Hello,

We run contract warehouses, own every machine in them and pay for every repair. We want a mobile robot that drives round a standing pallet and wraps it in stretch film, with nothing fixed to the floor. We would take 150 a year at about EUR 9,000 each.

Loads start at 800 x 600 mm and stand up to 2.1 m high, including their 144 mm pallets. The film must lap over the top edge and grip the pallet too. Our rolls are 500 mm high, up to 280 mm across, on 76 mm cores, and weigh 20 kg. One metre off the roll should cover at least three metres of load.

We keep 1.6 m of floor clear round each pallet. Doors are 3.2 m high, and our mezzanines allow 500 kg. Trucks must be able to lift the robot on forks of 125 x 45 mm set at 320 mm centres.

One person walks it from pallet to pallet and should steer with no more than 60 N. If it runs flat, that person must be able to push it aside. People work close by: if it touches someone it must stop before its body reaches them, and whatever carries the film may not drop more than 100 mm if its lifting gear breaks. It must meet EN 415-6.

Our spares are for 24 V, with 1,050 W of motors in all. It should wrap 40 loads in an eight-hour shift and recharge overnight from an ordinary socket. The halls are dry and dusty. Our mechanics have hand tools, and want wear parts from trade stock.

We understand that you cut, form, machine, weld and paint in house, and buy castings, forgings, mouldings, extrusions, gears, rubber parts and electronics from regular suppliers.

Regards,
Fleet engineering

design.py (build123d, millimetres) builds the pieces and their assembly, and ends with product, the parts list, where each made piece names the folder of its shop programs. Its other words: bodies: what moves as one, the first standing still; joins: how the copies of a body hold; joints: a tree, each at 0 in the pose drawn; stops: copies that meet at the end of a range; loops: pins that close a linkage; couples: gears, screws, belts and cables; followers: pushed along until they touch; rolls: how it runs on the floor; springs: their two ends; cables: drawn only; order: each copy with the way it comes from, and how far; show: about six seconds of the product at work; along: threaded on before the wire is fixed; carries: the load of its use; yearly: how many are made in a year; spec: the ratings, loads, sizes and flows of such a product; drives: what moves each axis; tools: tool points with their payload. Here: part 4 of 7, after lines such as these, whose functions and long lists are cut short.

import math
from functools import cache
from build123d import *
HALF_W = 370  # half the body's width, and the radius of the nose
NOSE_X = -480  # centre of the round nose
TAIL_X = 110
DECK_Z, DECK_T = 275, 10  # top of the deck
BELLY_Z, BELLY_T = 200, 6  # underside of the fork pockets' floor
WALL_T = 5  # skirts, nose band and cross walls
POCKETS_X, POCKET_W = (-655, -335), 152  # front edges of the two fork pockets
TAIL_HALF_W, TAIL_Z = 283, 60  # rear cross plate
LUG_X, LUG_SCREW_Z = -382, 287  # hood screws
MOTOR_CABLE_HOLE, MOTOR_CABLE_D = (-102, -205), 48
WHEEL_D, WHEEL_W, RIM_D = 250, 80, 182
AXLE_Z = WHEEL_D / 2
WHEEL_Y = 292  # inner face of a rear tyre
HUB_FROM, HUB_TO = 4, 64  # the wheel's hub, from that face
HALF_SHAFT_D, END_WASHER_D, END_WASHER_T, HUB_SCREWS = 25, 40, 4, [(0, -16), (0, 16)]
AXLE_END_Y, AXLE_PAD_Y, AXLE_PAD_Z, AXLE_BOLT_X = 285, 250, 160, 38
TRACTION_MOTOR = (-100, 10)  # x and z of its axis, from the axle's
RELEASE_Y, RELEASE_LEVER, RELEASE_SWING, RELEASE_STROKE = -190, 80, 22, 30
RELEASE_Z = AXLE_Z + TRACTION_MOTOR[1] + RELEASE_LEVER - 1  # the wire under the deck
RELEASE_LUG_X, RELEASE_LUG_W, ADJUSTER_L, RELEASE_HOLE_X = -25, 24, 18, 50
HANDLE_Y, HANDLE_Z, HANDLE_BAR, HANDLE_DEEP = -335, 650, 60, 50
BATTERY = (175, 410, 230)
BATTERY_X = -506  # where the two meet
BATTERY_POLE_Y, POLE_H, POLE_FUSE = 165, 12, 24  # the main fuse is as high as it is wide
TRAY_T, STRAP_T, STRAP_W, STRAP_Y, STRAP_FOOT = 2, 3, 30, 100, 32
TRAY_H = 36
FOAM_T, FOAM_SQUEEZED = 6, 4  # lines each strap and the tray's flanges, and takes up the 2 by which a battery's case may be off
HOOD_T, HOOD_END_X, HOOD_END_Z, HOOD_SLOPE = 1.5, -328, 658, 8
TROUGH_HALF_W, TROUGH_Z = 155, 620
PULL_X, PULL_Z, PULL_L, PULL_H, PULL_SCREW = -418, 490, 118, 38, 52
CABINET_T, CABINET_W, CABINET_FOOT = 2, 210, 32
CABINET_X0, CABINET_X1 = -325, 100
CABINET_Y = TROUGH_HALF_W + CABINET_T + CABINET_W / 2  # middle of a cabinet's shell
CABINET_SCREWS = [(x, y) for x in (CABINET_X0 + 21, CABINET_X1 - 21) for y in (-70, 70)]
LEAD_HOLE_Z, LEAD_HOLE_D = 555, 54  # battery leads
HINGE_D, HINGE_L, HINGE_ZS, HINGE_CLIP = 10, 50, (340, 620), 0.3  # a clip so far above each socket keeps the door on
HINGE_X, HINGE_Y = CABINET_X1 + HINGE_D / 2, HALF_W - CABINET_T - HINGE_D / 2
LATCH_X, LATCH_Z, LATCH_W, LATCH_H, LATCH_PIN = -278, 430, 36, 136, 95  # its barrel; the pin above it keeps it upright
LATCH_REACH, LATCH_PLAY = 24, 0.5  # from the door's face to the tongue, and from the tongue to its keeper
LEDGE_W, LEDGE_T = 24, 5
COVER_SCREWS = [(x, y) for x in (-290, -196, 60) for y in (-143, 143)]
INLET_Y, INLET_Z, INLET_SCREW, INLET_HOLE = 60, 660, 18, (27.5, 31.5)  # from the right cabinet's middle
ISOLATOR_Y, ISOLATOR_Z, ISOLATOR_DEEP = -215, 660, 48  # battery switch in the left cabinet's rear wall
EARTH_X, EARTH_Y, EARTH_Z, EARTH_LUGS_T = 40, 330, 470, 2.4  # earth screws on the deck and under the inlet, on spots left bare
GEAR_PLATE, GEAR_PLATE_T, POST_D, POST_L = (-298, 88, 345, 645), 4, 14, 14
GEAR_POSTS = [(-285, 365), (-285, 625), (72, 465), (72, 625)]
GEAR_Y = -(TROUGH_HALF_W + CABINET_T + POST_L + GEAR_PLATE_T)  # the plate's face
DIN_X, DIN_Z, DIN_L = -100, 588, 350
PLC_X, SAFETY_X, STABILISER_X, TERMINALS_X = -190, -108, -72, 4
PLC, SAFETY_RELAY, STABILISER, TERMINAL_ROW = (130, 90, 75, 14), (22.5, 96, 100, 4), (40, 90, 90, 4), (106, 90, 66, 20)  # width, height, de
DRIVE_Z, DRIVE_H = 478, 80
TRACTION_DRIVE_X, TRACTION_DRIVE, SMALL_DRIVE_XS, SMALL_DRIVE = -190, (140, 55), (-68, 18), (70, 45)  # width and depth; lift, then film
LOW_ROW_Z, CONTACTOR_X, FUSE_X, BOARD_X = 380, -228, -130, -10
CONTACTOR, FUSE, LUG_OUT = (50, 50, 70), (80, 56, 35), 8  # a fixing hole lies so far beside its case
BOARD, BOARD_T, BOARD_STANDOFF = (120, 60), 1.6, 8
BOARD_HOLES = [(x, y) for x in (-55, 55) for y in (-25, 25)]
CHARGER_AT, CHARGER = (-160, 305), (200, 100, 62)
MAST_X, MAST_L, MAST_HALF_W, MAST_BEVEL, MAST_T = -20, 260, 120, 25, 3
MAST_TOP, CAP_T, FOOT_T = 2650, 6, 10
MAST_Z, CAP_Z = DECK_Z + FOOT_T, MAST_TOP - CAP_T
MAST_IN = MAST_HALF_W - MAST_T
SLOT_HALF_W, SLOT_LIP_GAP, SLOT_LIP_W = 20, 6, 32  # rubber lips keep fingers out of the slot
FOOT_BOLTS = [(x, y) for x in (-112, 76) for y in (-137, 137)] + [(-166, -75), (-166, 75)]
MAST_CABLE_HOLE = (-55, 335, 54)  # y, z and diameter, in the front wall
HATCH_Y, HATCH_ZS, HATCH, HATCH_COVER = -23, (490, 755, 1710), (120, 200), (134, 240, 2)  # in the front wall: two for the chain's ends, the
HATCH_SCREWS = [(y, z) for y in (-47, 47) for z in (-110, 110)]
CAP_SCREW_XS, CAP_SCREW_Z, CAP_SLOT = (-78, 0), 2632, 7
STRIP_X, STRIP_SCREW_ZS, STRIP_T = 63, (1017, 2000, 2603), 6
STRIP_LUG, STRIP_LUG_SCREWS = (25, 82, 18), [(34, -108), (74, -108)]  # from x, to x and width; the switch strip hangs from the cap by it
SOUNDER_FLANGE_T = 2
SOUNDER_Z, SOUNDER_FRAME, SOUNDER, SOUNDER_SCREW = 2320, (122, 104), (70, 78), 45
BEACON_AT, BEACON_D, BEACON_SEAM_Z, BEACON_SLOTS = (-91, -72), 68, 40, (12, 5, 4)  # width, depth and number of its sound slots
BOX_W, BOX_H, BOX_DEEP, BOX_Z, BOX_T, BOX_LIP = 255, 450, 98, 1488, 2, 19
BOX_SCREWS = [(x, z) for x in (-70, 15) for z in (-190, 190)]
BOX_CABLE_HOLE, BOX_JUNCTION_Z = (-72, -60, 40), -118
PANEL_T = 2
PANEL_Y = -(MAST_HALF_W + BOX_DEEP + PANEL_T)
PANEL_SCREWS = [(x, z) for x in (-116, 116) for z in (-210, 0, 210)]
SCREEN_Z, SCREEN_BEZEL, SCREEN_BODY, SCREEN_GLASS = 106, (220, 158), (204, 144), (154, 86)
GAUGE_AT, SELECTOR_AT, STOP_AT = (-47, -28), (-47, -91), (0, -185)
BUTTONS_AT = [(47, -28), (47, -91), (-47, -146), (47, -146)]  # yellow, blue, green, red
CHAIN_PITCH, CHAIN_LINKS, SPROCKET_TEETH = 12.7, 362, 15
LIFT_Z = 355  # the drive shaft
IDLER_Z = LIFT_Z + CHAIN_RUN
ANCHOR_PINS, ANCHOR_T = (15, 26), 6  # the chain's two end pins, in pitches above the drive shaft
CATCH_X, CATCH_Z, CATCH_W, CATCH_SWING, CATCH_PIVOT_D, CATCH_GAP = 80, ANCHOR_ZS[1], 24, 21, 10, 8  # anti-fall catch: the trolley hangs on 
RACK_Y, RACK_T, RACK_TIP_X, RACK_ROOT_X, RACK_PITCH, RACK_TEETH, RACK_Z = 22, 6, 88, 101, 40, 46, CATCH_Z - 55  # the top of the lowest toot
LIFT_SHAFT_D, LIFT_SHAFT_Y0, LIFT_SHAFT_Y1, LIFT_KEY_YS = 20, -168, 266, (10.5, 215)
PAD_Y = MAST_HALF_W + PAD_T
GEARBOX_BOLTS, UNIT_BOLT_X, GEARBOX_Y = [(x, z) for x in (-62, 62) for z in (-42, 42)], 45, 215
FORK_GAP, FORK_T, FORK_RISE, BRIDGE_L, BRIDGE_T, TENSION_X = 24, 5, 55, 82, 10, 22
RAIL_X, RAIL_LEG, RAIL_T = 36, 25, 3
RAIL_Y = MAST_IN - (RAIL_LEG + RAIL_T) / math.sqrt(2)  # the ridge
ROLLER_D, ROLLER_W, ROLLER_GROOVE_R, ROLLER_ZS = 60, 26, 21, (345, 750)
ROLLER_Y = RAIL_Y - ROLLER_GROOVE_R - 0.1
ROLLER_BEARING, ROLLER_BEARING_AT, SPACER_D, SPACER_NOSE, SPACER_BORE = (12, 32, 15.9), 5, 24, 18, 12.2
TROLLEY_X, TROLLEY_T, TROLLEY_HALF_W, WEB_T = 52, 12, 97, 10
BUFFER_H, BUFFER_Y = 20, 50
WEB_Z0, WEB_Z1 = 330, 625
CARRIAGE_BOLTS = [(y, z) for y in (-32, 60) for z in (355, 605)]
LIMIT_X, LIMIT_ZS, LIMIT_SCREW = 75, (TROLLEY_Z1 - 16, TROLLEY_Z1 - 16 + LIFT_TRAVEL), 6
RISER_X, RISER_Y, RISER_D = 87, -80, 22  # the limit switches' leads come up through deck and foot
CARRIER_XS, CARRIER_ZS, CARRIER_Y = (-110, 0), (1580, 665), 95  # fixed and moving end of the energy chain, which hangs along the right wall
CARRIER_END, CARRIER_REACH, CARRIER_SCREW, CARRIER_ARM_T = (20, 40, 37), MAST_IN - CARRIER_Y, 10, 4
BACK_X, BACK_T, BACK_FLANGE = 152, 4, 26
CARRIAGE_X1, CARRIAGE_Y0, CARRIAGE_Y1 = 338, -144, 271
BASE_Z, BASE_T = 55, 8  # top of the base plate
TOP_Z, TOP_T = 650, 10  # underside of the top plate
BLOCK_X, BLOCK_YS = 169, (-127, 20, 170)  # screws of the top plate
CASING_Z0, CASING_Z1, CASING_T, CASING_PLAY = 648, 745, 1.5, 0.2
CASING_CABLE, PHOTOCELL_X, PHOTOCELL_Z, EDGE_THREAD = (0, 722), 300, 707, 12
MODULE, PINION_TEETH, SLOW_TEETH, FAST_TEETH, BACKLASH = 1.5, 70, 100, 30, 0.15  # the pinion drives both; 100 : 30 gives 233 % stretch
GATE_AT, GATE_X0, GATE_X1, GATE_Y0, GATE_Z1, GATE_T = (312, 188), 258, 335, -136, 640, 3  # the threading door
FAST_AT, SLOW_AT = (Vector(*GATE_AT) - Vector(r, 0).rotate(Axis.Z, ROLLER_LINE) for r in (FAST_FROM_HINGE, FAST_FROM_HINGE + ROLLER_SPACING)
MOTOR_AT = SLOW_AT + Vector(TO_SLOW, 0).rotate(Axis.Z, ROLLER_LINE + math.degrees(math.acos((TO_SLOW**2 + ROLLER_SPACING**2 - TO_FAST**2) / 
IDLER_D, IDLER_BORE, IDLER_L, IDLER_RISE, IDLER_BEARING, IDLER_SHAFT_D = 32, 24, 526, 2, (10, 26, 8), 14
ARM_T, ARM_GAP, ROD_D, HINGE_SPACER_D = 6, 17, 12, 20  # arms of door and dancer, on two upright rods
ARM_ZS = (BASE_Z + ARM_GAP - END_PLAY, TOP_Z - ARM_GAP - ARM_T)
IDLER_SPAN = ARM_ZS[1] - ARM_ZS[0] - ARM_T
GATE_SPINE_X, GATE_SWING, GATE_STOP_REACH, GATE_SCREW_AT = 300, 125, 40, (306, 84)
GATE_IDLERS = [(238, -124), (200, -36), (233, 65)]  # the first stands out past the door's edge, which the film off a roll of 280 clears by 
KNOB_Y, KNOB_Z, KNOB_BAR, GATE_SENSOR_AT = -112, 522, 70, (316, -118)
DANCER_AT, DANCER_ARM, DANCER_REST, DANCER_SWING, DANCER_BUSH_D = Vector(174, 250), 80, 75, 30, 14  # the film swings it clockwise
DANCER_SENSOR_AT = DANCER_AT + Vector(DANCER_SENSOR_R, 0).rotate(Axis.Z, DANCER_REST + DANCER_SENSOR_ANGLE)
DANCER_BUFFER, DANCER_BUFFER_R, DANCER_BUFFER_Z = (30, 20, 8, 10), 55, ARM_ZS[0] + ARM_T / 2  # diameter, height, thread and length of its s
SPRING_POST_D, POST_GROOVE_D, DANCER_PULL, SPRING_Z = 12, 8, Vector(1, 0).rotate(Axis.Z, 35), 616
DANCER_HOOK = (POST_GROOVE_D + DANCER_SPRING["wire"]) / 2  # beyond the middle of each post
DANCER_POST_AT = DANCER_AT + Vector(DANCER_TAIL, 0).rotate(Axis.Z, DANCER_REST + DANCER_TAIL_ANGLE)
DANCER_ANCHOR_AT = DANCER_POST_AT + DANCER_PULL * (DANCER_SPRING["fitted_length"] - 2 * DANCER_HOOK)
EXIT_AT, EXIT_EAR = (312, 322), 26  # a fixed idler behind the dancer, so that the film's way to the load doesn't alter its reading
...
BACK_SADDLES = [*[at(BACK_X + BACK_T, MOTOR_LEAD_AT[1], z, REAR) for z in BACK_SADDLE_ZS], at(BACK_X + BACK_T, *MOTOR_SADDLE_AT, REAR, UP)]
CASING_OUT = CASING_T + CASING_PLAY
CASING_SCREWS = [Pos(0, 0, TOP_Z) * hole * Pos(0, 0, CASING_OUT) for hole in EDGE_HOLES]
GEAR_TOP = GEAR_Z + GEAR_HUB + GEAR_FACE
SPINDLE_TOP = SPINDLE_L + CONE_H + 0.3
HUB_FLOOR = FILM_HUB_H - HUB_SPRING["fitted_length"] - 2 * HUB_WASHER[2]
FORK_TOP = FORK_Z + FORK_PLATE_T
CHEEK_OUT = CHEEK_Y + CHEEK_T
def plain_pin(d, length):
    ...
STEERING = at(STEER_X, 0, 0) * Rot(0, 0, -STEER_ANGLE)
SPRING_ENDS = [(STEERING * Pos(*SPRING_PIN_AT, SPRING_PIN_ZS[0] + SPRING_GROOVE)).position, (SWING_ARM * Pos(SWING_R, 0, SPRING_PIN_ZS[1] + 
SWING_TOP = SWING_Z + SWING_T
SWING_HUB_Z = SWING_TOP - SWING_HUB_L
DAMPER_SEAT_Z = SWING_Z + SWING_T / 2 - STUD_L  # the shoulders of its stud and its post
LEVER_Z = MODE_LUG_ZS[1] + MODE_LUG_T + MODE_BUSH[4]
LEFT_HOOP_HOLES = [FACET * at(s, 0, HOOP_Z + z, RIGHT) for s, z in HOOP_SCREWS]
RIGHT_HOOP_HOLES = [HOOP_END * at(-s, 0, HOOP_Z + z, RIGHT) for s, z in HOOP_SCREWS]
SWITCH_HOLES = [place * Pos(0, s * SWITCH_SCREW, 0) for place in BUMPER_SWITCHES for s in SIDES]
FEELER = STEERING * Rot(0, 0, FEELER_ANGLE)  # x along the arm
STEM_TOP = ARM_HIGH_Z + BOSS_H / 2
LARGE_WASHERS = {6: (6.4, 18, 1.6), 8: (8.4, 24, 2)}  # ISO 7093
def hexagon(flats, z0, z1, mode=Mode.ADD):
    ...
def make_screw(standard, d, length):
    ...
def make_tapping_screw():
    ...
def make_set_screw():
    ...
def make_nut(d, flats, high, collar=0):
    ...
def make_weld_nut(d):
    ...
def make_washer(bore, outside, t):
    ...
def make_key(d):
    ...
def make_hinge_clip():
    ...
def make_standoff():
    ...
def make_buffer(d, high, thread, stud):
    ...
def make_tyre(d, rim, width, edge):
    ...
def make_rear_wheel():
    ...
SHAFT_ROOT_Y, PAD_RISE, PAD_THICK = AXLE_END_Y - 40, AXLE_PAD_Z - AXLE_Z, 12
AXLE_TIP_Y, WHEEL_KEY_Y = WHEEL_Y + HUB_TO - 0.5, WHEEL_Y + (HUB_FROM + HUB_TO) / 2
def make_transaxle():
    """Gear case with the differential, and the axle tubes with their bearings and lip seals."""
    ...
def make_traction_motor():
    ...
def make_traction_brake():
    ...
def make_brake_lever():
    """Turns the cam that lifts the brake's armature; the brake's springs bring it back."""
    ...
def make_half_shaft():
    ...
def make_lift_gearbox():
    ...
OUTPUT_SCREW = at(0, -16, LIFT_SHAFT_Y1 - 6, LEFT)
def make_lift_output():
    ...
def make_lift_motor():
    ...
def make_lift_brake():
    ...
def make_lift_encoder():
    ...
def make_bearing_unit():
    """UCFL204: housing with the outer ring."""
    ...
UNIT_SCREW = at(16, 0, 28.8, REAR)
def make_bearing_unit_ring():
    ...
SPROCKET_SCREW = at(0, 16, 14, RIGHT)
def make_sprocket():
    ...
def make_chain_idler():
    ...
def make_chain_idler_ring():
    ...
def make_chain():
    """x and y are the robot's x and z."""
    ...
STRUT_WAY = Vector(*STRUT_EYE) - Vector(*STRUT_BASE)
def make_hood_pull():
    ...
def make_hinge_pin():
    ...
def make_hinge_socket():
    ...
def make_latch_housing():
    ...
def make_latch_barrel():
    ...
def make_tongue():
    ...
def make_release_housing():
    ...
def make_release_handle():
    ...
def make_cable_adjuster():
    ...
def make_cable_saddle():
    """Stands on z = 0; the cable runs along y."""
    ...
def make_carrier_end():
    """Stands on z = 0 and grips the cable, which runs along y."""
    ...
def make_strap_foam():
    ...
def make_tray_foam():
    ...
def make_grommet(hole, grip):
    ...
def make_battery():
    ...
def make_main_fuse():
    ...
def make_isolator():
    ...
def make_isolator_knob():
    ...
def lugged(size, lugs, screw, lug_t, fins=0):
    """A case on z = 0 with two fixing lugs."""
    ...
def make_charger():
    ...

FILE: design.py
@cache
def make_drive(width, deep):
    return lugged((width, DRIVE_H, deep), [(0, s * (DRIVE_H / 2 + 6)) for s in SIDES], 4, 4, fins=width // 12)


def make_contactor():
    return lugged(CONTACTOR, side_lugs(CONTACTOR), 4, 4)


def make_fuse_block():
    return lugged(FUSE, side_lugs(FUSE), 4, 4)


def make_carriage_terminals():
    return lugged(CARRIAGE_BLOCK, side_lugs(CARRIAGE_BLOCK), 3, 7)


JUNCTION = (50, 20, 20)


@cache
def make_junction():
    return lugged(JUNCTION, [(s * JUNCTION_SCREW, 0) for s in SIDES], 3, 7)


def make_din_rail():
    """EN 60715, 35 x 7.5."""
    with BuildPart() as rail:
        with BuildSketch(Plane.YZ):
            add(folded(1, 0.5, (-17.5, 6.5), (-13.5, 6.5), (-13.5, 0), (13.5, 0), (13.5, 6.5), (17.5, 6.5)))
        extrude(amount=DIN_L / 2, both=True)
        drill(CLEAR[4], 1, *[(x - DIN_X, 0, 1) for x, _ in DIN_SCREWS])
    return rail.part


def make_rail_unit(width, high, deep, ways):
    """A case that clips on the rail, with a row of screw terminals above and below."""
    with BuildPart() as case:
        block(-width / 2, width / 2, -high / 2, high / 2, 3, deep)
        block(-width, width, -16.9, 16.9, 0, 7.5, CUT)
        block(-width, width, -17.5, 17.5, 6.5, 7.5, CUT)
        for s in SIDES:
            block(-width, width, s * (high / 2 - 12), s * high, deep - 12, deep, CUT)
        drill(3.5, 2, *[((k + 0.5) * width / ways - width / 2, s * (high / 2 - 6), deep - 12) for k in range(ways) for s in SIDES])
    return case.part


def make_mains_inlet():
    wide, high = (size / 2 - 0.2 for size in INLET_HOLE)
    with BuildPart() as inlet:
        with BuildSketch():
            SlotOverall(44, 10)
            RectangleRounded(30, 34, 2)
            holes(CLEAR[3], *[(s * INLET_SCREW, 0) for s in SIDES])
        extrude(amount=3)
        block(-wide, wide, -high, high, -24, 0)
        block(-12, 12, -3, 13, -13, 3, CUT)
        block(-11, 11, -13, -6, 2, 3, CUT)  # the fuse drawer
        for x, y in ((-7, 3), (0, 7), (7, 3)):
            block(x - 1, x + 1, y - 2, y + 2, -13, 0)
    return inlet.part


SENSOR_L = 50


@cache
def make_proximity_sensor():
    """Its face lies on z = 0."""
    with BuildPart() as sensor:
        turned(0, (12, SENSOR_L - 8), (10, SENSOR_L))
    return sensor.part


@cache
def make_limit_switch():
    return plain_plate(18, 32, 18, CLEAR[3], [(0, s * LIMIT_SCREW) for s in SIDES])


SWITCH_TAIL, SWITCH_EYE = -12, 92


@cache
def make_bumper_switch():
    """EN 50047 case. Its spring keeps the cord taut, and it opens when the eye moves 3 either way; the eye screws in and out to set it."""
    with BuildPart() as switch:
        block(SWITCH_TAIL, 43, -SWITCH_H / 2, SWITCH_H / 2, -SWITCH_H, 0)
        barrel(24, 43, 66, at(0, 0, -SWITCH_H / 2, REAR))
        barrel(5, 66, SWITCH_EYE - 4, at(0, 0, -SWITCH_H / 2, REAR))
        barrel(13, -SWITCH_H / 2 - 3, -SWITCH_H / 2 + 3, (SWITCH_EYE, 0))
        drill(6, SWITCH_H, (SWITCH_EYE, 0))
        drill(CLEAR[4], SWITCH_H, *[(0, s * SWITCH_SCREW) for s in SIDES])
    return switch.part


TRIP_NECK = BASE_T + 4


@cache
def make_trip_switch():
    """Stands on z = 0, with its threaded neck through the base."""
    with BuildPart() as switch:
        block(-TRIP_SWITCH[0] / 2, TRIP_SWITCH[0] / 2, -TRIP_SWITCH[1] / 2, TRIP_SWITCH[1] / 2, 0, TRIP_SWITCH[2])
        barrel(12, -TRIP_NECK, 0)
        barrel(6.1, -TRIP_NECK, TRIP_TRAVEL + 0.5, mode=CUT)
    return switch.part


@cache
def make_trip_plunger():
    return plain_pin(6, BASE_Z - TRIP_Z)


def make_door_actuator():
    """Screws into the door's top arm from below, up to its head, and ends flush."""
    with BuildPart() as actuator:
        turned(0, (12, ARM_T))
        hexagon(15, -4, 0)
    return actuator.part


def make_photocell():
    with BuildPart() as cell:
        turned(-42, (18, 12))
        hexagon(24, 0, 4)
    return cell.part


@cache
def make_tiller_button():
    with BuildPart() as button:
        turned(-22, (16, 0), (18, 2), (12, 3.5), lead=0.3)
    return button.part


def make_screen_case():
    with BuildPart() as case:
        with BuildSketch():
            RectangleRounded(*SCREEN_BEZEL, 3)
        extrude(amount=6)
        chamfer(case.edges().group_by(Axis.Z)[-1], 2)
        with BuildSketch():
            Rectangle(*SCREEN_BODY)
        extrude(amount=-36)
        with BuildSketch(Plane.XY.offset(5)):
            Rectangle(SCREEN_GLASS[0] + 36, SCREEN_GLASS[1] + 36)
        extrude(amount=1, mode=CUT)
        with BuildSketch(Plane.XY.offset(2)):
            Rectangle(*SCREEN_GLASS)
        extrude(amount=4, mode=CUT)
    return case.part


def make_screen_glass():
    return plain_plate(*SCREEN_GLASS, 2)


def make_screen_clamp():
    with BuildPart() as clamp:
        with BuildSketch():
            Rectangle(SCREEN_BODY[0] + 8, SCREEN_BODY[1] + 12)
            Rectangle(*SCREEN_BODY, mode=CUT)
        extrude(amount=10)
    return clamp.part


def make_gauge():
    with BuildPart() as gauge:
        turned(-40, (52, 0), (56, 6), lead=1)
        drill(44, 2, (0, 0, 6))
        block(-14, 14, 0, 7, 3, 5, CUT)
    return gauge.part


def make_gauge_ring():
    return bush(62, 52, 8)


@cache
def make_bezel():
    with BuildPart() as bezel:
        turned(-14, (22, 0), (29.5, 11))
        drill(22.5, 5, (0, 0, 11))
    return bezel.part


@cache
def make_button_cap():
    with BuildPart() as cap:
        turned(6, (22.5, 12.5), lead=1)
    return cap.part


CONTACT_DEEP = 50


@cache
def make_contact_block():
    """With the ring that screws on the barrel behind the panel."""
    with BuildPart() as contacts:
        barrel(29, -16, -PANEL_T)
        block(-15, 15, -19, 19, -CONTACT_DEEP, -16)
        barrel(22, -15, 0, mode=CUT)
    return contacts.part


def make_selector_knob():
    with BuildPart() as knob:
        turned(6, (22.5, 14), lead=1)
        with BuildSketch(Plane.XY.offset(14)):
            SlotOverall(24, 7, rotation=90)
        extrude(amount=12)
    return knob.part


STOP_NECK = 18


def make_stop_head():
    with BuildPart() as head:
        revolve(half_section((0, 6), (22.5, 6), (22.5, 11), (STOP_NECK, 11), (STOP_NECK, 20), (34, 22), (40, 25), (40, 33), (34, 37), (20, 39), (0, 39)), Axis.Z)
    return head.part


KEY_LOOP_L, KEY_RING_Z = 62, 15


def make_key_ring():
    """Hangs on the emergency stop's neck."""
    with BuildPart() as ring:
        with BuildLine(Plane.XY.offset(KEY_RING_Z)) as wire:
            r = STOP_NECK / 2 + 0.75
            add(Wire([Edge.make_three_point_arc((r, 0), (0, r), (-r, 0)), Edge.make_line((-r, 0), (-r, -KEY_LOOP_L)),
                      Edge.make_three_point_arc((-r, -KEY_LOOP_L), (0, -KEY_LOOP_L - r), (r, -KEY_LOOP_L)), Edge.make_line((r, -KEY_LOOP_L), (r, 0))]))
        with BuildSketch(Plane((r, 0, KEY_RING_Z), z_dir=RIGHT)):
            Circle(0.75)
        sweep(path=wire.line)
    return ring.part


def make_keys():
    eye = -KEY_LOOP_L - STOP_NECK / 2 - 0.75
    with BuildPart() as keys:
        block(-2, 2, eye - 14, eye + 4, KEY_RING_Z - 4, KEY_RING_Z + 4)
        barrel(3, -2, 2, at(0, eye - 0.6, KEY_RING_Z, REAR), mode=CUT)
        for turn, z in ((-14, KEY_RING_Z - 7), (6, KEY_RING_Z)):
            with BuildSketch(Plane((0, eye - 8, z)).rotated((0, 0, turn))):
                patch(-17, 17, -54, 0, r=7)
            extrude(amount=6)
    return keys.part


def make_beacon_base():
    with BuildPart() as base:
        revolve(half_section((0, -8), (20, -8), (20, 0), (34, 0), (34, 18), (56, 24), (BEACON_D, 36), (BEACON_D, 72), (0, 72)), Axis.Z)
        with Locations((0, 0, BEACON_SEAM_Z)):
            Torus(BEACON_D / 2, 1, mode=CUT)
    return base.part


def make_beacon_tier(high):
    with BuildPart() as tier:
        turned(0, (BEACON_D, high), lead=1.5)
        barrel(3, 8, high - 6, *[polar(BEACON_D / 2 + 0.4, 15 * k) for k in range(24)], mode=CUT)
    return tier.part


def make_beacon_top(high):
    """The buzzer's tier, with sound slots in its rim."""
    wide, deep, count = BEACON_SLOTS
    with BuildPart() as top:
        add(make_beacon_tier(high))
        with Locations((0, 0, high)), PolarLocations(BEACON_D / 2, count, 180 / count):
            Box(2 * deep, wide, 2 * deep, mode=CUT)
    return top.part


def make_sounder():
    with BuildPart() as sounder:
        with BuildSketch():
            RectangleRounded(SOUNDER_FRAME[0] - 6, SOUNDER_FRAME[1] - 6, 6)
            holes(CLEAR[3], *[(s * SOUNDER_SCREW, 0) for s in SIDES])
        extrude(amount=SOUNDER_FLANGE_T)
        with BuildSketch():
            Rectangle(*SOUNDER)
        extrude(amount=7)
        barrel(SOUNDER[0] - 5, -28, 0)
        drill(46, 2, (0, 0, 7))
        drill(8, 6, (0, 0, 7))
    return sounder.part


# ======== Where everything stands

def meshing(centre, teeth, mate, mate_teeth):
    """The place of a gear, turned so that its teeth stand in the gaps of the gear at the place mate."""
    way = centre - mate.position
    angle = math.degrees(math.atan2(way.Y, way.X))
    return Pos(centre) * Rot(0, 0, angle + 180 + (180 + (angle - mate.orientation.Z) * mate_teeth) / teeth)


HOME = Location()
upright = lambda y: at(0, y, 0, LEFT)  # a plate drawn in the robot's x and z, its thickness to the left of y
outward = lambda s, x, y, z: at(x, s * y, z, (0, s, 0), (-s, 0, 0))  # z out of the side s, y up
side_plate = lambda s, y, t: upright(s * y + (t if s > 0 else 0))  # such a plate on the side s, from y outward
POCKET_MID = (POCKET_Z0 + POCKET_Z1) / 2
AXLES = [outward(s, 0, 0, AXLE_Z) for s in SIDES]
FRONT_AXLES = [STEERING * outward(s, FRONT_TRAIL, 0, FRONT_D / 2) for s in SIDES]
PIVOTS = [STEERING * outward(s, PIVOT_X, 0, PIVOT_Z) for s in SIDES]
NECK = STEERING * Pos(PIVOT_X, 0, KNEE_Z) * Rot(0, NECK_LEAN, 0)
HEAD = NECK * Pos(0, 0, NECK_L)
STUDS = [STEERING * at(x, TILLER_FOOT_Y, z, LEFT) for x, z in (STRUT_BASE, STRUT_EYE)]
STRUT = [stud * Pos(0, 0, EYE_T / 2 + 0.2) * Rot(0, 0, math.degrees(math.atan2(STRUT_WAY.Y, STRUT_WAY.X))) for stud in STUDS]
STEM = FEELER * Pos(FEELER_REACH, 0, 0)
STRIKER_AT = FEELER * outward(-1, STEER_BUFFER_R, ARM[1] / 2, STEER_BUFFER_Z)
BUFFER_SEAT = STRIKER_AT * Pos(0, 0, STRIKER[2] + STEER_BUFFER[1]) * Rot(0, 180, 0)
LEVER = Pos(*xy(MODE_AT), LEVER_Z)
DAMPER_SEATS = [at(*xy(p), DAMPER_SEAT_Z, DOWN) for p in (DAMPER_POST_AT, DAMPER_STUD_AT)]
DAMPER = [seat * Pos(0, 0, EYE_T / 2 + 0.2) * Rot(0, 0, -DAMPER_HEADING) for seat in DAMPER_SEATS]
MODE_BUSHES = [at(*xy(MODE_AT), MODE_LUG_ZS[0], DOWN), at(*xy(MODE_AT), MODE_LUG_ZS[1] + MODE_LUG_T), at(*xy(SWING_AT), SWING_HUB_Z, DOWN), at(*xy(SWING_AT), SWING_TOP)]
LIFT_AXIS, CHAIN_IDLER = at(MAST_X, 0, LIFT_Z, RIGHT), at(MAST_X, 0, IDLER_Z, RIGHT)
BEARING_UNIT = at(MAST_X, -PAD_Y, LIFT_Z, LEFT)
ROLLERS = [at(ROLLER_X, s * ROLLER_Y, z, REAR) for z in ROLLER_ZS for s in SIDES]
BOX = at(MAST_X, -MAST_HALF_W, BOX_Z, LEFT)
PANEL = at(MAST_X, PANEL_Y, BOX_Z, LEFT)
SOUNDER_AT = at(MAST_X, -MAST_HALF_W, SOUNDER_Z, LEFT)
OPERATORS = [PANEL * Pos(*p) for p in (*BUTTONS_AT, SELECTOR_AT, STOP_AT)]
LATCHES = [outward(s, LATCH_X, HALF_W, LATCH_Z) for s in SIDES]
PULLS = [outward(s, PULL_X, HALF_W, PULL_Z) for s in SIDES]
HINGES = [Pos(HINGE_X, s * HINGE_Y, z) for s in SIDES for z in HINGE_ZS]
INLET = at(CABINET_X1, CABINET_Y + INLET_Y, INLET_Z, REAR)
on_gear_plate = lambda x, z, out=0: at(x, GEAR_Y - out, z, LEFT)
FILM_MOTOR = meshing(MOTOR_AT, PINION_TEETH, Pos(SLOW_AT), SLOW_TEETH)
STRETCH = [Pos(SLOW_AT), meshing(FAST_AT, FAST_TEETH, FILM_MOTOR, PINION_TEETH)]
CUPS = [at(x, y, BASE_Z, DOWN, FRONT) for x, y in STRETCH_ATS] + [at(x, y, TOP_Z) for x, y in STRETCH_ATS]
DANCER = Pos(DANCER_AT) * Rot(0, 0, DANCER_REST)
DANCER_BUFFER_SEAT = at(BACK_X, DANCER_AT.Y + DANCER_BUFFER_R, DANCER_BUFFER_Z, REAR)
IDLERS = [Pos(x, y, ARM_ZS[0] + ARM_T) for x, y in (*GATE_IDLERS, polar(DANCER_ARM, DANCER_REST, xy(DANCER_AT)), EXIT_AT)]
IDLER_SEATS = [p * Pos(0, 0, z) for p in IDLERS for z in (IDLER_RISE, IDLER_RISE + IDLER_L - IDLER_BEARING[2])]
KNOB = at(GATE_X1, KNOB_Y, KNOB_Z, REAR, UP)
SPINDLE = Pos(*SPINDLE_AT, BASE_Z + DISC_T)
DANCER_SPRING_ENDS = [Vector(*xy(p + DANCER_PULL * s * DANCER_HOOK), SPRING_Z) for p, s in zip((DANCER_POST_AT, DANCER_ANCHOR_AT), SIDES)]
HUB_SPRING_ZS = (HUB_FLOOR + HUB_WASHER[2], FILM_HUB_H - HUB_WASHER[2])

HATCHES = [at(MAST_X0, HATCH_Y, z, FRONT) for z in HATCH_ZS]
CATCH_PIVOT, CATCH_OUT = at(CATCH_X, 0, CATCH_Z, LEFT), CATCH_GAP / 2 + ANCHOR_T
ISOLATOR = at(CABINET_X1, ISOLATOR_Y, ISOLATOR_Z, REAR)
BRAKE_LEVER = at(TRACTION_MOTOR[0], RELEASE_Y, AXLE_Z + TRACTION_MOTOR[1], LEFT) * Rot(0, 0, RELEASE_SWING / 2)
RELEASE_LUG, HANDLE = at(RELEASE_LUG_X, RELEASE_Y, RELEASE_Z, REAR), at(CABINET_X1, HANDLE_Y, HANDLE_Z, REAR)
pole = lambda battery, s, up=0: (BATTERY_X + battery * BATTERY[0] / 2, s * BATTERY_POLE_Y, DECK_Z + TRAY_T + BATTERY[2] + POLE_H + up)
SENSORS = [Pos(*xy(STEER_SENSOR_AT), FORK_TOP + 2), STEERING * at(TILLER_SENSOR_AT[0], CHEEK_Y + 0.8, TILLER_SENSOR_AT[1], RIGHT),
           Pos(*GATE_SENSOR_AT, TOP_Z - ARM_GAP + 2), Pos(*xy(DANCER_SENSOR_AT), TOP_Z - ARM_GAP + 2), Pos(*xy(MODE_SENSOR_AT), SWING_TOP + 2)]  # steering, tiller, threading door, dancer, swing arm
SENSOR_NUTS = [p * Pos(0, 0, z) for p, z in zip(SENSORS, (POCKET_Z0 - FORK_TOP - 2, CHEEK_T - 0.8, ARM_GAP - 2 + TOP_T, ARM_GAP - 2 + TOP_T))]
SENSOR_NUTS += [*[Pos(*p, BASE_Z - TRIP_NECK) for p in TRIP_SWITCHES], Pos(*xy(MODE_SENSOR_AT), POCKET_Z0)]
EARTH_POINTS = [Pos(EARTH_X, EARTH_Y, DECK_Z), at(CABINET_X1 - CABINET_T, EARTH_Y, EARTH_Z, FRONT)]
JUNCTIONS = [STEERING * at(FORK_JUNCTION_X, 0, FORK_Z, DOWN, RIGHT), BOX * Pos(0, BOX_JUNCTION_Z, BOX_T)]
LIMITS = [at(LIMIT_X, STRIP_T - MAST_IN, z, RIGHT) for z in LIMIT_ZS]
PHOTOCELL = at(PHOTOCELL_X, CARRIAGE_Y1 + CASING_OUT, PHOTOCELL_Z, RIGHT)
GLAND = at(BACK_X - CASING_OUT, *CASING_CABLE, FRONT)
FLIP = Rot(180, 0, 0)
AXLE_ENDS = [p * Pos(0, 0, FRONT_Y + FRONT_HUB) for p in FRONT_AXLES] + [STEM * at(0, 0, FEELER_Z, DOWN)]
SHAFT_ENDS = [p * Pos(0, 0, WHEEL_Y + HUB_TO) for p in AXLES] + [STEM * Pos(0, 0, STEM_TOP)]
GEAR_ENDS = [*[p * Pos(0, 0, GEAR_TOP) for p in STRETCH], SPINDLE * Pos(0, 0, SPINDLE_TOP), FILM_MOTOR * Pos(0, 0, GEAR_TOP)]

SCREWS = {  # name: standard, thread, length, and where the head of each bears; all that have no lock nut get medium thread locker
    "Axle bolt": ("ISO4762", 8, 20, [at(a * AXLE_BOLT_X, b * AXLE_PAD_Y, AXLE_PAD_Z - PAD_THICK, DOWN) for a in SIDES for b in SIDES]),
    "Shaft end bolt": ("ISO4762", 10, 20, [p * Pos(0, 0, END_WASHER_T) for p in SHAFT_ENDS]),
    "Hub screw": ("ISO4762", 4, 12, [p * Pos(*q, END_WASHER_T) for p in SHAFT_ENDS[:2] for q in HUB_SCREWS]),
    "Axle end bolt": ("ISO4017", 8, 16, [p * Pos(0, 0, 2) for p in AXLE_ENDS]),
    "Arm bolt": ("ISO4762", 8, 20, [FEELER * at(*p, FORK_Z - ARM_FLANGE_T, DOWN) for p in ARM_BOLTS]),
    "Guard screw": ("ISO7380", 6, 16, [STEERING * Pos(*p, GUARD_Z1 + GUARD_PLATE_T) for p in GUARD_SCREWS]),
    "Hoop screw": ("ISO4762", 6, 12, [STEERING * p * Pos(0, 0, HOOP_T) for p in LEFT_HOOP_HOLES + RIGHT_HOOP_HOLES]),
    "Switch screw": ("ISO4762", 4, 35, [STEERING * p * at(0, 0, -SWITCH_H, DOWN) for p in SWITCH_HOLES]),
    "Head screw": ("ISO7380", 4, 8, [HEAD * at(s * POST[0] / 2, 0, -HEAD_SCREW, (s, 0, 0)) for s in SIDES]),
    "Terminal block screw": ("ISO4762", 3, 12, [p * Pos(s * JUNCTION_SCREW, 0, 7) for p in JUNCTIONS for s in SIDES] + [Pos(*p, TOP_Z + TOP_T + 7) for p in CARRIAGE_BLOCK_SCREWS]),
    "Strap screw": ("ISO4762", 6, 12, [Pos(*p, DECK_Z + STRAP_T) for p in STRAP_SCREWS]),
    "Hood screw": ("ISO7380", 5, 8, [outward(s, LUG_X, HALF_W, LUG_SCREW_Z) for s in SIDES]),
    "Cabinet screw": ("ISO4762", 6, 12, [Pos(x, s * CABINET_Y + y, DECK_Z + CABINET_T) for s in SIDES for x, y in CABINET_SCREWS]),
    "Cover screw": ("ISO7380", 5, 8, [Pos(*p, TROUGH_Z) for p in COVER_SCREWS]),
    "Control plate screw": ("ISO4762", 6, 12, [on_gear_plate(*p) for p in GEAR_POSTS]),
    "Gear screw": ("ISO4762", 4, 8, [on_gear_plate(*p, 4) for p in GEAR_SCREWS]),
    "Rail screw": ("ISO7380", 4, 6, [on_gear_plate(*p, 1) for p in DIN_SCREWS]),
    "Board screw": ("ISO4762", 3, 6, [on_gear_plate(BOARD_X + x, LOW_ROW_Z + z, BOARD_STANDOFF + BOARD_T) for x, z in BOARD_HOLES]),
    "Charger screw": ("ISO4762", 5, 10, [Pos(*p, DECK_Z + 2) for p in CHARGER_SCREWS]),
    "Inlet screw": ("ISO7380", 3, 8, [INLET * Pos(s * INLET_SCREW, 0, 3) for s in SIDES]),
    "Earth screw": ("ISO7380", 5, 10, [EARTH_POINTS[0] * Pos(0, 0, EARTH_LUGS_T), EARTH_POINTS[1] * at(0, 0, -CABINET_T, DOWN)]),
    "Mast bolt": ("ISO4762", 10, 20, [Pos(*p, MAST_Z) for p in FOOT_BOLTS]),
    "Cap screw": ("ISO4762", 6, 10, [outward(s, x, MAST_HALF_W, CAP_SCREW_Z) for s in SIDES for x in CAP_SCREW_XS]),
    "Tension screw": ("ISO4017", 8, 45, [Pos(*p, MAST_TOP) for p in TENSION_SCREWS]),
    "Idler bolt": ("ISO4017", 12, 50, [CHAIN_IDLER * at(0, 0, -FORK_GAP / 2 - FORK_T, DOWN)]),
    "Strip screw": ("ISO4762", 6, 10, [outward(-1, STRIP_X, MAST_HALF_W, z) for z in STRIP_SCREW_ZS]),
    "Strip lug screw": ("ISO4762", 5, 12, [Pos(*p, MAST_TOP) for p in STRIP_LUG_SCREWS]),
    "Hatch screw": ("ISO7380", 5, 6, [p * Pos(*q, HATCH_COVER[2]) for p in HATCHES for q in HATCH_SCREWS]),
    "Energy chain screw": ("ISO4762", 5, 10, [p * at(0, 0, -t, DOWN) for p, t in zip(CARRIER_HOLES, (MAST_T, MAST_T, CARRIER_ARM_T, CARRIER_ARM_T))]),
    "Limit screw": ("ISO4762", 3, 22, [p * Pos(0, s * LIMIT_SCREW, 18) for p in LIMITS for s in SIDES]),
    "Saddle screw": ("ISO4762", 5, 10, [p * at(0, 0, -MAST_T, DOWN) for p in CABLE_SADDLES] + [p * at(0, 0, -BACK_T, DOWN) for p in BACK_SADDLES]),
    "Unit bolt": ("ISO4762", 10, 25, [BEARING_UNIT * Pos(s * UNIT_BOLT_X, 0, 12) for s in SIDES]),
    "Gearbox bolt": ("ISO4762", 8, 16, [at(MAST_X + x, PAD_Y + 8, LIFT_Z + z, RIGHT) for x, z in GEARBOX_BOLTS]),
    "Sounder screw": ("ISO7380", 3, 8, [SOUNDER_AT * Pos(s * SOUNDER_SCREW, 0, SOUNDER_FLANGE_T + MAST_T) for s in SIDES]),
    "Box screw": ("ISO4762", 6, 10, [BOX * Pos(*p, BOX_T) for p in BOX_SCREWS]),
    "Panel screw": ("ISO7380", 4, 8, [PANEL * Pos(*p) for p in PANEL_SCREWS]),
    "Left roller bolt": ("ISO4762", 12, 45, [p * at(0, 0, ROLLER_BEARING_AT, DOWN) for p in ROLLERS[::2]]),
    "Right roller bolt": ("ISO4762", 12, 40, [p * at(0, 0, ROLLER_BEARING_AT, DOWN) for p in ROLLERS[1::2]]),
    "Carriage bolt": ("ISO4762", 10, 16, [at(BACK_X + BACK_T, y, z, REAR) for y, z in CARRIAGE_BOLTS]),
    "Cup screw": ("ISO4762", 5, 16, [at(x, y, z, way) for z, way in ((BASE_Z - BASE_T, DOWN), (TOP_Z + TOP_T, UP)) for x, y in CUP_SCREWS]),
    "Rod screw": ("ISO4762", 6, 20, [at(x, y, z, way) for z, way in ((BASE_Z - BASE_T, DOWN), (TOP_Z + TOP_T, UP)) for x, y in RODS_AT]),
    "Top plate screw": ("ISO4762", 8, 20, [Pos(BLOCK_X, y, TOP_Z + TOP_T) for y in BLOCK_YS]),
    "Motor screw": ("ISO4762", 5, 16, [Pos(MOTOR_AT.X + x, MOTOR_AT.Y + y, TOP_Z + TOP_T) for x, y in MOTOR_BOLTS]),
    "Idler screw": ("ISO4762", 5, 16, [p * q for p in IDLERS[:4] for q in (at(0, 0, -ARM_T, DOWN), Pos(0, 0, IDLER_SPAN + ARM_T))]),
    "Gear end screw": ("ISO4762", 6, 12, [p * Pos(0, 0, LARGE_WASHERS[6][2]) for p in GEAR_ENDS]),
    "Exit shaft screw": ("ISO4762", 5, 20, [at(*EXIT_AT, BASE_Z - BASE_T, DOWN), Pos(*EXIT_AT, TOP_Z + TOP_T)]),
    "Door screw": ("ISO4762", 5, 6, [at(GATE_SCREW_AT[0], GATE_Y0, GATE_SCREW_AT[1], LEFT)]),
    "Blade screw": ("ISO7380", 4, 12, [SPINDLE * Pos(*p, FILM_HUB_H + BLADE_T) for p in BLADE_SCREWS]),
    "Casing screw": ("ISO7380", 4, 10, CASING_SCREWS),
    "Gear guard screw": ("ISO4762", 4, 10, [Pos(*p, TOP_Z + TOP_T + CASING_T) for p in GEAR_GUARD_SCREWS]),
    "Spindle bolt": ("ISO4017", 10, 30, [at(*SPINDLE_AT, BASE_Z - BASE_T, DOWN)]),
}
places = lambda name: SCREWS[name][3]
behind = lambda name, grip: [p * at(0, 0, -grip, DOWN) for p in places(name)]  # where the nuts of these screws bear
screw = lambda name: make_screw(*SCREWS[name][:3])

GROMMETS = {  # name: hole, grip, and the face on which it lies
    "Deck grommet": (MOTOR_CABLE_D, DECK_T, Pos(*MOTOR_CABLE_HOLE, DECK_Z)),
    "Cabinet grommet": (LEAD_HOLE_D, CABINET_T, at(CABINET_X0, -CABINET_Y, LEAD_HOLE_Z, FRONT)),
    "Mast grommet": (MAST_CABLE_HOLE[2], MAST_T, at(MAST_X0, *MAST_CABLE_HOLE[:2], FRONT)),
    "Box grommet": (BOX_CABLE_HOLE[2], BOX_T + MAST_T, BOX * Pos(*BOX_CABLE_HOLE[:2], BOX_T)),
    "Left riser grommet": (RISER_D, DECK_T, Pos(RISER_X, RISER_Y, DECK_Z)),
    "Release grommet": (RISER_D, DECK_T, Pos(RELEASE_HOLE_X, RELEASE_Y, DECK_Z)),
    "Trolley grommet": (RISER_D, TROLLEY_T, at(WEB_X0, *CASING_CABLE, REAR)),
    "Sensor lead grommet": (SENSOR_ACCESS_D, DECK_T, Pos(*xy(STEER_SENSOR_AT), DECK_Z)),
    "Mode sensor grommet": (SENSOR_ACCESS_D, DECK_T, Pos(*xy(MODE_SENSOR_AT), DECK_Z)),
    "Motor lead grommet": (RISER_D, TOP_T, Pos(*MOTOR_LEAD_AT, TOP_Z + TOP_T)),
    "Cheek grommet": (LEAD_D, CHEEK_T, STEERING * at(CHEEK_LEAD_AT[0], CHEEK_OUT, CHEEK_LEAD_AT[1], RIGHT)),
    "Tiller grommet": (LEAD_D, POST_WALL, STEERING * at(PIVOT_X + POST[0] / 2, *POST_LEAD_AT, REAR)),
}
grommet = lambda name: GROMMETS[name][2] * make_grommet(*GROMMETS[name][:2])


if __name__ == "__main__":
    assembly = Compound(children=[
        Pos(0, 0, POCKET_Z1) * make_deck(),  # Deck-1
        Pos(0, 0, BELLY_Z) * make_belly_plate(),  # Belly plate-1
        Pos(NOSE_X, 0, POCKET_Z0) * make_nose_band(),  # Nose band-1
        side_plate(-1, INSIDE_W, WALL_T) * make_skirt(),  # Skirt-1
        side_plate(1, INSIDE_W, WALL_T) * make_right_skirt(),  # Right skirt-1
        *[at(x, 0, POCKET_MID, REAR) * make_pocket_wall() for x in (STEP_X, POCKETS_X[1] - WALL_T, POCKETS_X[1] + POCKET_W)],  # Pocket wall
        at(NOSE_WALL_X, 0, POCKET_MID, REAR) * make_nose_wall(),  # Nose wall-1
        at(TAIL_X - WALL_T, 0, (TAIL_Z + POCKET_Z1) / 2, REAR) * make_tail_plate(),  # Tail plate-1
        *[Pos(0, s * AXLE_PAD_Y, AXLE_PAD_Z) * make_axle_saddle() for s in SIDES],  # Axle saddle
        Pos(STEER_X, 0, HEAD_Z0) * make_head_tube(),  # Head tube-1
        *[outward(s, LUG_X, HALF_W - HOOD_T - WALL_T, LUG_SCREW_Z) * make_hood_lug() for s in SIDES],  # Hood lug
        *[Pos(p - Vector(0, 0, SPRING_GROOVE)) * make_spring_pin() for p in SPRING_ENDS],  # Spring pin
        Pos(BATTERY_X, 0, DECK_Z) * make_battery_tray(),  # Battery tray-1
        *[outward(s, BATTERY_X, BATTERY[1] / 2 + FOAM_SQUEEZED - FOAM_T, DECK_Z + TRAY_H - STRAP_W / 2) * make_tray_foam() for s in SIDES],  # Tray foam
        *[Pos(BATTERY_X + s * BATTERY[0] / 2, 0, DECK_Z + TRAY_T) * make_battery() for s in SIDES],  # Battery
        Pos(*pole(1, -1)) * make_main_fuse(),  # Main fuse-1
        *[Pos(BATTERY_X, s * STRAP_Y, DECK_Z) * make_battery_strap() for s in SIDES],  # Battery strap
        *[Pos(BATTERY_X, s * STRAP_Y, DECK_Z) * make_strap_foam() for s in SIDES],  # Strap foam

        Pos(0, 0, AXLE_Z) * make_transaxle(),  # Transaxle-1
        Pos(0, 0, AXLE_Z) * make_traction_motor(),  # Traction motor-1
        Pos(0, 0, AXLE_Z) * make_traction_brake(),  # Traction brake-1
        BRAKE_LEVER * make_brake_lever(),  # Brake lever-1
        RELEASE_LUG * make_release_lug(),  # Release lug-1
        RELEASE_LUG * Pos(0, 0, WALL_T) * make_cable_adjuster(),  # Cable adjuster-1
        HANDLE * make_release_housing(),  # Release housing-1
        HANDLE * make_release_handle(),  # Release handle-1
        HANDLE * Pos(0, 0, -CABINET_T - 4) * make_nut(12, 17, 4),  # Release nut-1
        *[p * make_half_shaft() for p in AXLES],  # Half shaft
        *[p * Pos(0, 0, WHEEL_KEY_Y) * make_key(HALF_SHAFT_D) for p in AXLES],  # Wheel key
        *[p * Pos(0, 0, WHEEL_Y) * make_rear_wheel() for p in AXLES],  # Rear wheel
        *[p * Pos(0, 0, WHEEL_Y) * make_tyre(WHEEL_D, RIM_D, WHEEL_W, 14) for p in AXLES],  # Rear tyre
        *[p * make_end_washer() for p in SHAFT_ENDS],  # End washer

        HOME * make_hood_wall(),  # Hood wall-1
        HOOD_TOP.location * make_hood_roof(),  # Hood roof-1
        *[side_plate(s, TROUGH_HALF_W - HOOD_T, HOOD_T) * make_trough_side() for s in SIDES],  # Trough side
        *[p * make_hood_pull() for p in PULLS],  # Hood pull
        *[p * Pos(s * PULL_SCREW, 0, 1.5) * make_tapping_screw() for p in PULLS for s in SIDES],  # Pull screw
        Pos(0, -CABINET_Y, 0) * make_left_cabinet(),  # Left cabinet-1
        Pos(0, CABINET_Y, 0) * make_right_cabinet(),  # Right cabinet-1
        *[side_plate(s, TROUGH_HALF_W, CABINET_T) * make_cabinet_wall() for s in SIDES],  # Cabinet wall
        *[side_plate(s, HALF_W - CABINET_T, CABINET_T) * make_cabinet_door() for s in SIDES],  # Cabinet door
        *[outward(s, CABINET_X0 + CABINET_T + 11, HALF_W - LATCH_REACH + LATCH_PLAY, LATCH_Z) * make_latch_keeper() for s in SIDES],  # Latch keeper
        *[Pos((CABINET_X0 + CABINET_X1) / 2, s * (TROUGH_HALF_W - LEDGE_W / 2), TROUGH_Z - CABINET_T - LEDGE_T) * make_cover_ledge() for s in SIDES],  # Cover ledge
        HOME * make_centre_cover(),  # Centre cover-1
        *[p * make_hinge_pin() for p in HINGES],  # Hinge pin
        *[p * make_hinge_socket() for p in HINGES],  # Hinge socket
        *[p * Pos(0, 0, HINGE_L / 2 + HINGE_CLIP + 0.025) * make_hinge_clip() for p in HINGES],  # Hinge clip
        *[p * make_latch_housing() for p in LATCHES],  # Latch housing
        *[p * make_latch_barrel() for p in LATCHES],  # Latch barrel
        *[p * Pos(0, 0, -t - 5) * make_nut(22, 27, 5) for p, t in zip((*LATCHES, KNOB), (CABINET_T, CABINET_T, GATE_T))],  # Latch nut
        *[p * Pos(0, 0, -LATCH_REACH) * Rot(0, 0, 90 - 90 * s) * make_tongue() for p, s in zip(LATCHES, SIDES)],  # Latch tongue

        *[on_gear_plate(*p, -GEAR_PLATE_T - POST_L) * make_plate_post() for p in GEAR_POSTS],  # Plate post
        upright(GEAR_Y + GEAR_PLATE_T) * make_control_plate(),  # Control plate-1
        on_gear_plate(DIN_X, DIN_Z) * make_din_rail(),  # DIN rail-1
        on_gear_plate(PLC_X, DIN_Z) * make_rail_unit(*PLC),  # PLC-1

        on_gear_plate(SAFETY_X, DIN_Z) * make_rail_unit(*SAFETY_RELAY),  # Safety relay-1
        on_gear_plate(STABILISER_X, DIN_Z) * make_rail_unit(*STABILISER),  # Stabiliser-1
        on_gear_plate(TERMINALS_X, DIN_Z) * make_rail_unit(*TERMINAL_ROW),  # Terminal row-1
        on_gear_plate(TRACTION_DRIVE_X, DRIVE_Z) * make_drive(*TRACTION_DRIVE),  # Traction drive-1
        *[on_gear_plate(x, DRIVE_Z) * make_drive(*SMALL_DRIVE) for x in SMALL_DRIVE_XS],  # Small drive
        on_gear_plate(CONTACTOR_X, LOW_ROW_Z) * make_contactor(),  # Contactor-1
        on_gear_plate(FUSE_X, LOW_ROW_Z) * make_fuse_block(),  # Fuse block-1
        ISOLATOR * make_isolator(),  # Battery switch-1
        ISOLATOR * make_isolator_knob(),  # Battery switch knob-1
        *[on_gear_plate(BOARD_X + x, LOW_ROW_Z + z) * make_standoff() for x, z in BOARD_HOLES],  # Standoff
        on_gear_plate(BOARD_X, LOW_ROW_Z, BOARD_STANDOFF) * make_relay_board(),  # Relay board-1
        Pos(*CHARGER_AT, DECK_Z) * make_charger(),  # Charger-1
        INLET * make_mains_inlet(),  # Mains inlet-1
        *[p * Rot(0, 0, 90) * make_nut(3, 5.5, 2.4) for p in behind("Inlet screw", 3 + CABINET_T)],  # Inlet nut
        *[p * make_washer(5.3, 10, EARTH_LUGS_T) for p in EARTH_POINTS],  # Earth lugs
        EARTH_POINTS[1] * Pos(0, 0, EARTH_LUGS_T) * make_nut(5, 8, 4.7),  # Earth nut-1

        HOME * make_mast_left_half(),  # Mast left half-1
        HOME * make_mast_right_half(),  # Mast right half-1
        Pos(0, 0, DECK_Z) * make_mast_foot(),  # Mast foot-1
        *[Pos(RAIL_X, s * RAIL_Y, MAST_Z) * Rot(0, 0, 90 * s - 45) * make_rail() for s in SIDES],  # Rail
        outward(-1, MAST_X, MAST_HALF_W, LIFT_Z) * make_bearing_pad(),  # Bearing pad-1
        outward(1, MAST_X, MAST_HALF_W, LIFT_Z) * make_gearbox_pad(),  # Gearbox pad-1
        *[side_plate(s, RACK_Y, RACK_T) * make_catch_rack() for s in SIDES],  # Catch rack
        *[p * make_hatch_cover() for p in HATCHES],  # Hatch cover
        Pos(0, 0, CAP_Z) * make_mast_cap(),  # Mast cap-1
        *[outward(s, CAP_LUG_X, MAST_IN - CAP_T, CAP_SCREW_Z) * make_cap_lug() for s in SIDES],  # Cap lug
        Pos(MAST_X, 0, IDLER_Z + FORK_RISE - BRIDGE_T) * make_idler_bridge(),  # Idler bridge-1
        *[outward(s, MAST_X, FORK_GAP / 2, IDLER_Z) * make_idler_cheek() for s in SIDES],  # Idler cheek
        CHAIN_IDLER * Rot(0, 0, 180 / SPROCKET_TEETH) * make_chain_idler(),  # Chain idler-1
        CHAIN_IDLER * Pos(0, 0, -FORK_GAP / 2) * make_chain_idler_ring(),  # Chain idler ring-1
        CHAIN_IDLER * Pos(0, 0, FORK_GAP / 2 + FORK_T) * make_nut(12, 18, 10.8, 3.6),  # Idler nut-1
        *[p * make_nut(8, 13, 6.8, 2.4) for p in behind("Tension screw", CAP_T)],  # Tension nut
        *[at(TROLLEY_X + TROLLEY_T / 2, BUFFER_Y, z, way) * make_buffer(25, BUFFER_H, 6, 6) for z, way in ((MAST_Z, UP), (CAP_Z, DOWN))],  # Buffer
        upright(STRIP_T - MAST_IN) * make_switch_strip(),  # Switch strip-1
        Pos(0, 0, CAP_Z - STRIP_T) * make_strip_lug(),  # Strip lug-1
        *[p * make_limit_switch() for p in LIMITS],  # Limit switch
        *[p * make_cable_saddle() for p in CABLE_SADDLES + BACK_SADDLES],  # Cable saddle
        *[p * make_carrier_end() for p in CARRIER_ENDS],  # Energy chain end
        *[at(MAST_X1, s * (SLOT_LIP_GAP + SLOT_LIP_W / 2), (MAST_Z + CAP_Z) / 2, REAR) * make_slot_lip() for s in SIDES],  # Slot lip
        *[p * make_weld_nut(6) for p in behind("Box screw", BOX_T + MAST_T)],  # Mast weld nut
        LIFT_AXIS * make_lift_shaft(),  # Lift shaft-1
        *[LIFT_AXIS * Pos(0, 0, y) * make_key(LIFT_SHAFT_D) for y in LIFT_KEY_YS],  # Lift key
        LIFT_AXIS * make_sprocket(),  # Sprocket-1
        *[p * make_set_screw() for p in (LIFT_AXIS * SPROCKET_SCREW, BEARING_UNIT * UNIT_SCREW, LIFT_AXIS * OUTPUT_SCREW)],  # Set screw
        at(MAST_X, 0, LIFT_Z, LEFT) * make_chain(),  # Chain-1
        BEARING_UNIT * make_bearing_unit(),  # Bearing unit-1
        BEARING_UNIT * make_bearing_unit_ring(),  # Bearing unit ring-1
        Pos(MAST_X, 0, LIFT_Z) * make_lift_gearbox(),  # Lift gearbox-1
        LIFT_AXIS * make_lift_output(),  # Lift output-1
        Pos(MAST_X, 0, LIFT_Z) * make_lift_motor(),  # Lift motor-1
        Pos(MAST_X, 0, LIFT_Z) * make_lift_brake(),  # Lift brake-1
        Pos(MAST_X, 0, LIFT_Z) * make_lift_encoder(),  # Lift encoder-1
        Pos(*BEACON_AT, MAST_TOP) * make_beacon_base(),  # Beacon base-1
        Pos(*BEACON_AT, MAST_TOP + 72) * make_beacon_tier(53),  # Beacon lens-1
        Pos(*BEACON_AT, MAST_TOP + 125) * make_beacon_top(58),  # Beacon top-1
        SOUNDER_AT * make_sounder(),  # Sounder-1
        SOUNDER_AT * Pos(0, 0, SOUNDER_FLANGE_T) * make_sounder_frame(),  # Sounder frame-1

        BOX * make_control_box(),  # Control box-1
        *[at(MAST_X, -MAST_HALF_W - BOX_DEEP / 2, BOX_Z + s * (BOX_H / 2 - BOX_T), (0, 0, s)) * make_box_end() for s in SIDES],  # Box end
        *[p * make_weld_nut(4) for p in behind("Panel screw", PANEL_T + BOX_T)],  # Box weld nut
        PANEL * Pos(0, 0, -PANEL_T) * make_panel_face(),  # Panel face-1
        PANEL * Pos(0, SCREEN_Z) * make_screen_case(),  # Touchscreen-1
        PANEL * Pos(0, SCREEN_Z, 2) * make_screen_glass(),  # Screen glass-1
        PANEL * Pos(0, SCREEN_Z, -PANEL_T - 10) * make_screen_clamp(),  # Screen clamp-1
        PANEL * Pos(*GAUGE_AT) * make_gauge(),  # Battery gauge-1
        PANEL * Pos(*GAUGE_AT, -PANEL_T - 8) * make_gauge_ring(),  # Gauge ring-1
        *[p * make_bezel() for p in OPERATORS[:4]],  # Button bezel
        *[p * make_contact_block() for p in OPERATORS[:4]],  # Button contacts
        OPERATORS[0] * make_button_cap(),  # Yellow button-1
        OPERATORS[1] * make_button_cap(),  # Blue button-1
        OPERATORS[2] * make_button_cap(),  # Green button-1
        OPERATORS[3] * make_button_cap(),  # Red button-1
        OPERATORS[4] * make_bezel(),  # Selector bezel-1
        OPERATORS[4] * make_contact_block(),  # Selector contacts-1
        OPERATORS[4] * make_selector_knob(),  # Selector knob-1
        OPERATORS[5] * make_bezel(),  # Stop bezel-1
        OPERATORS[5] * make_contact_block(),  # Stop contacts-1
        OPERATORS[5] * make_stop_head(),  # Emergency stop-1
        OPERATORS[5] * make_key_ring(),  # Key ring-1
        OPERATORS[5] * make_keys(),  # Keys-1
        *[p * make_junction() for p in JUNCTIONS],  # Terminal block

        at(TROLLEY_X, 0, 0, REAR) * make_trolley_plate(),  # Trolley plate-1
        at((WEB_X0 + WEB_X1) / 2, WEB_T / 2, (WEB_Z0 + WEB_Z1) / 2, LEFT) * make_trolley_web(),  # Trolley web-1
        at(WEB_X1, 0, 0, REAR) * make_trolley_flange(),  # Trolley flange-1
        upright(ANCHOR_T / 2) * make_chain_anchor(),  # Chain anchor-1
        upright(CARRIER_Y - CARRIER_REACH) * make_carrier_arm(),  # Energy chain arm-1
        *[side_plate(s, CATCH_GAP / 2, ANCHOR_T) * make_catch_cheek() for s in SIDES],  # Catch cheek
